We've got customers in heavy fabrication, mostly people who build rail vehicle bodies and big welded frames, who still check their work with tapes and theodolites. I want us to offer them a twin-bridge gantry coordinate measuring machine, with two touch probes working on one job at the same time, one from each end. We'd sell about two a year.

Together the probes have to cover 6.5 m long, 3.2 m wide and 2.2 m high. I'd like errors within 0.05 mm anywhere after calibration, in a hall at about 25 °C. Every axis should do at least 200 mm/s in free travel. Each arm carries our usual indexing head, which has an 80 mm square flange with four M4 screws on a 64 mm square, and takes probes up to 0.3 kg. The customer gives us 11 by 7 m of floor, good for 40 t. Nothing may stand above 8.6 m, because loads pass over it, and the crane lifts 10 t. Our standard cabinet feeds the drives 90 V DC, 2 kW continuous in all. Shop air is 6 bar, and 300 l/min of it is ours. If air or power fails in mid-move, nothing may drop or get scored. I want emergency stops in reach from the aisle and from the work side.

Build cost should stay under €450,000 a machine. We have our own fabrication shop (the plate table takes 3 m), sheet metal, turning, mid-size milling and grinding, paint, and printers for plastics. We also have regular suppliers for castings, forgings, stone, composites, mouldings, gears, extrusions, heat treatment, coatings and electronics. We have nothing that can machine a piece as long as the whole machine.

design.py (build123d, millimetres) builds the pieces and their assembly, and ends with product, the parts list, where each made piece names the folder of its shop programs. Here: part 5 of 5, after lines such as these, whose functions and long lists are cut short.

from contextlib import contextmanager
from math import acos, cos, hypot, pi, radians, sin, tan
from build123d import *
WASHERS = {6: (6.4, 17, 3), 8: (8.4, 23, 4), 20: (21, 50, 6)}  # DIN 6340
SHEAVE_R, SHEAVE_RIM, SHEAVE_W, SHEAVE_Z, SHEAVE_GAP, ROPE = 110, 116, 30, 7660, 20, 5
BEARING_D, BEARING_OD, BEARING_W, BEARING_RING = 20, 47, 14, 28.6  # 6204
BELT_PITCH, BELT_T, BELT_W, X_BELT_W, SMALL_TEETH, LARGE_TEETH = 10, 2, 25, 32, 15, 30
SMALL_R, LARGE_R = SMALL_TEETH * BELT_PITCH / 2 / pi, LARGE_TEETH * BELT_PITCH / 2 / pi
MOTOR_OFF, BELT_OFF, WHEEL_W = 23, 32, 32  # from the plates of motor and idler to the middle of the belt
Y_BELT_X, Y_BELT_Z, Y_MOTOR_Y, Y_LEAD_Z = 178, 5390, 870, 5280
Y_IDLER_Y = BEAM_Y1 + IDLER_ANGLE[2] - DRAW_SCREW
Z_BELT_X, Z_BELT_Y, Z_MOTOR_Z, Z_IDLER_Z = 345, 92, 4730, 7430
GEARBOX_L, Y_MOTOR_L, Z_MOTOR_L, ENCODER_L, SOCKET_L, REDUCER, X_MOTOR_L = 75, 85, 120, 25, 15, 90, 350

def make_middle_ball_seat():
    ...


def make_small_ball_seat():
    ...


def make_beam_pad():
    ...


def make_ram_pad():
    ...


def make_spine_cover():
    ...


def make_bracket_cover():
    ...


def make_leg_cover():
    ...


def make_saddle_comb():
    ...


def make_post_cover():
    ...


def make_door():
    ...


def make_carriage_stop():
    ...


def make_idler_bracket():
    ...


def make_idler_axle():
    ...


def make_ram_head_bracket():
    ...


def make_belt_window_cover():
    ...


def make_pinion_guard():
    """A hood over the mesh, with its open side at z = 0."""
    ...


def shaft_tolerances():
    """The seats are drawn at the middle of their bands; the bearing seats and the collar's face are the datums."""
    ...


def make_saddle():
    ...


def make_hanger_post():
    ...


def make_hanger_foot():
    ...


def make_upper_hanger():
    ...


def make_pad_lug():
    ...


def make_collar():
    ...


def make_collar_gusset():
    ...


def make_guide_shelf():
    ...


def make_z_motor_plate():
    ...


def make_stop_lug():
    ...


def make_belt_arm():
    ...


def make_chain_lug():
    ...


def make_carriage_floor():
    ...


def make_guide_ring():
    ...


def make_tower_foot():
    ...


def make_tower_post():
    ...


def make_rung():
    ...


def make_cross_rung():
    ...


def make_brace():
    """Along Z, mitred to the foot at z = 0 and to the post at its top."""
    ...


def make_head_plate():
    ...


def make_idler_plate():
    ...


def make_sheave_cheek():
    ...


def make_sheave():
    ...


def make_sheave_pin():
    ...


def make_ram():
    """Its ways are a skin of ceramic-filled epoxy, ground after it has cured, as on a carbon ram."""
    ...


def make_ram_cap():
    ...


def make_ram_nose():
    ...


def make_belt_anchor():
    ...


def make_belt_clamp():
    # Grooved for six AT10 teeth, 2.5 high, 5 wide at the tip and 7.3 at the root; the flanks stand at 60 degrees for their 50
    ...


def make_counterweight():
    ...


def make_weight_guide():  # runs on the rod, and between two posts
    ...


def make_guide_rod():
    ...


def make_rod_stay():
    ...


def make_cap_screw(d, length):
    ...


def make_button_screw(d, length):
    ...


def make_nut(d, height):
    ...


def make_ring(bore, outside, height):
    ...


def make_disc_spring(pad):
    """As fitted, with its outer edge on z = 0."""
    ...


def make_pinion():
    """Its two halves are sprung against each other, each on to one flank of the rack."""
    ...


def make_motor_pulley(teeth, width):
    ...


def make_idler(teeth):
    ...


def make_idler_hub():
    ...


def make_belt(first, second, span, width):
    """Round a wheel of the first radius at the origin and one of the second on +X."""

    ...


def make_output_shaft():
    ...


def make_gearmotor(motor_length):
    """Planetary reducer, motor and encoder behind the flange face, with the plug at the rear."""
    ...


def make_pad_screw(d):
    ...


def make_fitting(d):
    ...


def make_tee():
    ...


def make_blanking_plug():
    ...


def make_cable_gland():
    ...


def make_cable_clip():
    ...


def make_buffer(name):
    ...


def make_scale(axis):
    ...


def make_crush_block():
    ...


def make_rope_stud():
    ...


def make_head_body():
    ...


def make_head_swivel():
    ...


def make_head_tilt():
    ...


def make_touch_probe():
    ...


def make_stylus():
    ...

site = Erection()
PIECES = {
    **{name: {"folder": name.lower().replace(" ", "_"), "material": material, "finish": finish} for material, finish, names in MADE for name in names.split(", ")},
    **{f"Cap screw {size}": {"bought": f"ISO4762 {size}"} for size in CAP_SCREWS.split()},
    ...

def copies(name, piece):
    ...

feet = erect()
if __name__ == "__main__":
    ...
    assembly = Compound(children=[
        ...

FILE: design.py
        *copies("Cap screw M8x80", make_cap_screw(8, 80)),  # Cap screw M8x80
        *copies("Belt window cover", make_belt_window_cover()),  # Belt window cover
        *copies("Pinion", make_pinion()),  # Pinion
        *copies("Washer M8", make_ring(*WASHERS[8])),  # Washer M8
        *copies("Cap screw M8x16, thread lock", make_cap_screw(8, 16)),  # Cap screw M8x16, thread lock
        *copies("Cap screw M10x100", make_cap_screw(10, 100)),  # Cap screw M10x100
        *copies("Pinion guard", make_pinion_guard()),  # Pinion guard
        *copies("Blanking plug", make_blanking_plug()),  # Blanking plug
        *copies("Bracket cover", make_bracket_cover()),  # Bracket cover
        *copies("Button screw M6x12", make_button_screw(6, 12)),  # Button screw M6x12
        *copies("Door", make_door()),  # Door
        *copies("Leg cover", make_leg_cover()),  # Leg cover
        *copies("Spine cover", make_spine_cover()),  # Spine cover
        *copies("Post cover", make_post_cover()),  # Post cover
        *copies("Saddle", make_saddle()),  # Saddle
        *copies("Hanger post", make_hanger_post()),  # Hanger post
        *copies("Hanger foot", make_hanger_foot()),  # Hanger foot
        *copies("Pad lug", make_pad_lug()),  # Pad lug
        *copies("Upper hanger", make_upper_hanger()),  # Upper hanger
        *copies("Collar", make_collar()),  # Collar
        *copies("Collar gusset", make_collar_gusset()),  # Collar gusset
        *copies("Belt arm", make_belt_arm()),  # Belt arm
        *copies("Chain lug", make_chain_lug()),  # Chain lug
        *copies("Guide shelf", make_guide_shelf()),  # Guide shelf
        *copies("Z motor plate", make_z_motor_plate()),  # Z motor plate
        *copies("Stop lug", make_stop_lug()),  # Stop lug
        *copies("Pad screw M12", make_pad_screw(12)),  # Pad screw M12
        *copies("Lock nut M12", make_nut(12, 6)),  # Lock nut M12
        *copies("Middle ball seat", make_middle_ball_seat()),  # Middle ball seat
        *copies("Beam pad", make_beam_pad()),  # Beam pad
        *copies("Beam pad spring", make_disc_spring("Beam pad")),  # Beam pad spring
        *copies("Fitting M5", make_fitting(5)),  # Fitting M5
        *copies("Tee", make_tee()),  # Tee
        *copies("Ram buffer", make_buffer("Ram buffer")),  # Ram buffer
        *copies("Cable clip", make_cable_clip()),  # Cable clip
        *copies("Saddle comb", make_saddle_comb()),  # Saddle comb
        *copies("Carriage floor", make_carriage_floor()),  # Carriage floor
        *copies("Crush block", make_crush_block()),  # Crush block
        *copies("Cap screw M10x35", make_cap_screw(10, 35)),  # Cap screw M10x35
        *copies("Guide ring", make_guide_ring()),  # Guide ring
        *copies("Pad screw M8", make_pad_screw(8)),  # Pad screw M8
        *copies("Lock nut M8", make_nut(8, 4)),  # Lock nut M8
        *copies("Small ball seat", make_small_ball_seat()),  # Small ball seat
        *copies("Ram pad", make_ram_pad()),  # Ram pad
        *copies("Ram pad spring", make_disc_spring("Ram pad")),  # Ram pad spring
        *copies("Ram head bracket", make_ram_head_bracket()),  # Ram head bracket
        *copies("Cap screw M4x12", make_cap_screw(4, 12)),  # Cap screw M4x12
        *copies("Z gearmotor", make_gearmotor(Z_MOTOR_L)),  # Z gearmotor
        *copies("Z output", make_output_shaft()),  # Z output
        *copies("Z motor pulley", make_motor_pulley(SMALL_TEETH, WHEEL_W)),  # Z motor pulley
        *copies("Ram", make_ram()),  # Ram
        *copies("Ram cap", make_ram_cap()),  # Ram cap
        *copies("Z scale", make_scale("Z")),  # Z scale
        *copies("Belt anchor", make_belt_anchor()),  # Belt anchor
        *copies("Cap screw M6x30", make_cap_screw(6, 30)),  # Cap screw M6x30
        *copies("Rope stud, thread lock", make_rope_stud()),  # Rope stud, thread lock
        *copies("Cable gland", make_cable_gland()),  # Cable gland
        *copies("Ram nose", make_ram_nose()),  # Ram nose
        *copies("Counterweight", make_counterweight()),  # Counterweight
        *copies("Weight guide", make_weight_guide()),  # Weight guide
        *copies("Head plate", make_head_plate()),  # Head plate
        *copies("Tower post", make_tower_post()),  # Tower post
        *copies("Rung", make_rung()),  # Rung
        *copies("Cross rung", make_cross_rung()),  # Cross rung
        *copies("Tower foot", make_tower_foot()),  # Tower foot
        *copies("Brace", make_brace()),  # Brace
        *copies("Idler plate", make_idler_plate()),  # Idler plate
        *copies("Sheave cheek", make_sheave_cheek()),  # Sheave cheek
        *copies("Sheave", make_sheave()),  # Sheave
        *copies("Sheave pin", make_sheave_pin()),  # Sheave pin
        *copies("Support washer", make_ring(BEARING_D + 0.1, 28, SHEAVE_W - 2 * BEARING_W)),  # Support washer
        *copies("Nut M12", make_nut(12, 10.8)),  # Nut M12
        *copies("Idler axle", make_idler_axle()),  # Idler axle
        *copies("Z idler", make_idler(SMALL_TEETH)),  # Z idler
        *copies("Z idler hub", make_idler_hub()),  # Z idler hub
        *copies("Cap screw M6x70", make_cap_screw(6, 70)),  # Cap screw M6x70
        *copies("Cap screw M10x30", make_cap_screw(10, 30)),  # Cap screw M10x30
        *copies("Guide rod", make_guide_rod()),  # Guide rod
        *copies("Rod stay", make_rod_stay()),  # Rod stay
        *copies("Z belt", make_belt(SMALL_R, SMALL_R, Z_IDLER_Z - Z_MOTOR_Z, BELT_W)),  # Z belt
        *copies("Belt clamp", make_belt_clamp()),  # Belt clamp
        *copies("Cap screw M5x30, thread lock", make_cap_screw(5, 30)),  # Cap screw M5x30, thread lock
        *copies("Head body", make_head_body()),  # Head body
        *copies("Head swivel", make_head_swivel()),  # Head swivel
        *copies("Head tilt", make_head_tilt()),  # Head tilt
        *copies("Cap screw M4x16", make_cap_screw(4, 16)),  # Cap screw M4x16
        *copies("Touch probe", make_touch_probe()),  # Touch probe
        *copies("Stylus", make_stylus()),  # Stylus
        *copies("Idler bracket", make_idler_bracket()),  # Idler bracket
        *copies("Y idler", make_idler(LARGE_TEETH)),  # Y idler
        *copies("Y idler hub", make_idler_hub()),  # Y idler hub
        *copies("Y belt", make_belt(LARGE_R, LARGE_R, Y_IDLER_Y - Y_MOTOR_Y, BELT_W)),  # Y belt
        *copies("Cap screw M5x20, thread lock", make_cap_screw(5, 20)),  # Cap screw M5x20, thread lock
        *copies("Carriage stop", make_carriage_stop()),  # Carriage stop
    ])

    product = {
        "name": "Twin-bridge gantry coordinate measuring machine",
        "yearly": 2,
        "pieces": PIECES,
        "bodies": site.bodies,
        # Steel is MAG welded and aluminium TIG. Walls and legs go out for stress relief at 580 C before they are drilled and painted;
        "joins": site.joins,
        "joints": site.joints,
        "stops": site.stops,
        "couples": site.couples,
        "drives": site.drives,
        "tools": site.tools,
        # Supply, for each bridge, from the cabinet (left out) through the base connector:
        #   90 V DC from three servo amplifiers: X 5.3 A (8.2 A peak), Y and Z 2.7 A (7 A peak) each, on 1.5 mm2 cores of the power cable
        #   24 V DC, 2 A: interlock board, Z brake 0.3 A, eight switches, pressure switch, in the power cable, fused on the board
        #   5 V DC, 0.6 A, from the regulator on the interlock board: four read heads
        #   earth: a core of the power cable, to studs on the wall, the leg and the saddle, which granite and air films insulate from each other
        #   air, 0.55 MPa, 130 l/min: air set, non-return valve, receiver, one manifold in the foot and one on the saddle (spare ports plugged), 32 pads
        # X, Y and Z motor with tachometer or encoder: their amplifiers, by the power cable and its three branches.
        # Read heads, temperature sensors, probe head and probe: counters and head controller, by screened pairs of the signal cable.
        # Each axis homes on two reference marks of its scale. The two X scales give the bridge's yaw, and so X at the probe's Y.
        # The ram's two sensors share the probe lead from the head's plug; the controller corrects Z by them.
        # Three stop buttons, pressure switch and six limit switches: in series with the board's force-guided relay K1, each by its own lead.
        # A tripped limit also tells the controller, by its make contact. Limits trip 10 (X), 50 (Y) and 20 (Z) ahead of their buffers.
        # K1 closes the enable loop, which runs through both bridges and the stop buttons of cabinet and jog box, and holds the drives' contactor in.
        # The cabinet restarts only after K1's break contact has shown that it fell.
        # Z brake: relay K2, fed through a contact of that contactor and the Z amplifier's ready output, so both brakes set whenever the drives are off.
        # Resistors in the cabinet then brake the motors: a bridge runs on 290 from full speed, a carriage 47.
        # If the air fails, the receiver floats the pads for 9 s, down to 0.45 MPa.
        # Slow-down switches: the cabinet's speed monitor, by the signal cable. From 300 ahead of an end buffer, and 600 ahead of the other bridge,
        # X creeps at 50 mm/s, and the monitor drops the contactor if the tachometer shows more.
        # To back off a limit, a hold-to-run key in the cabinet bridges the limit switches alone.
        # Each stop button's second contact lies in the contactor's own circuit.
        "cables": site.cables,
        # Legs, rams and weights stand on props until beam and rope are in, and pads are taped to their screws while craned
        "order": site.steps,
        "tolerances": {"Pinion shaft": shaft_tolerances()},
        "stands": False,
        "mounted": feet,  # grouted to the foundation
        "show": [
            {"move": {"x2": 2400, "y2": -1700, "y1": -2200, "z1": 300, "z2": 300}, "seconds": 1.6},
            {"move": {"x1": 1500, "z2": -1400, "a2": 90, "b2": -90}, "seconds": 1.2},
            {"move": {"z1": -1300, "a1": 60, "b1": 180, "y2": -2800}, "seconds": 1.2},
            {"move": {"x1": 2200, "x2": 3000, "z1": 0, "z2": 0}, "seconds": 1},
            {"move": {"x1": 0, "x2": 0, "y1": 0, "y2": 0, "a1": 0, "b1": 0, "a2": 0, "b2": 0}, "seconds": 1.6},
        ],
        "spec": {"grams": 33_000_000, "volts": 90, "watts": 2000, "ambient": 25, "flows": list(site.flows.values())},
    }
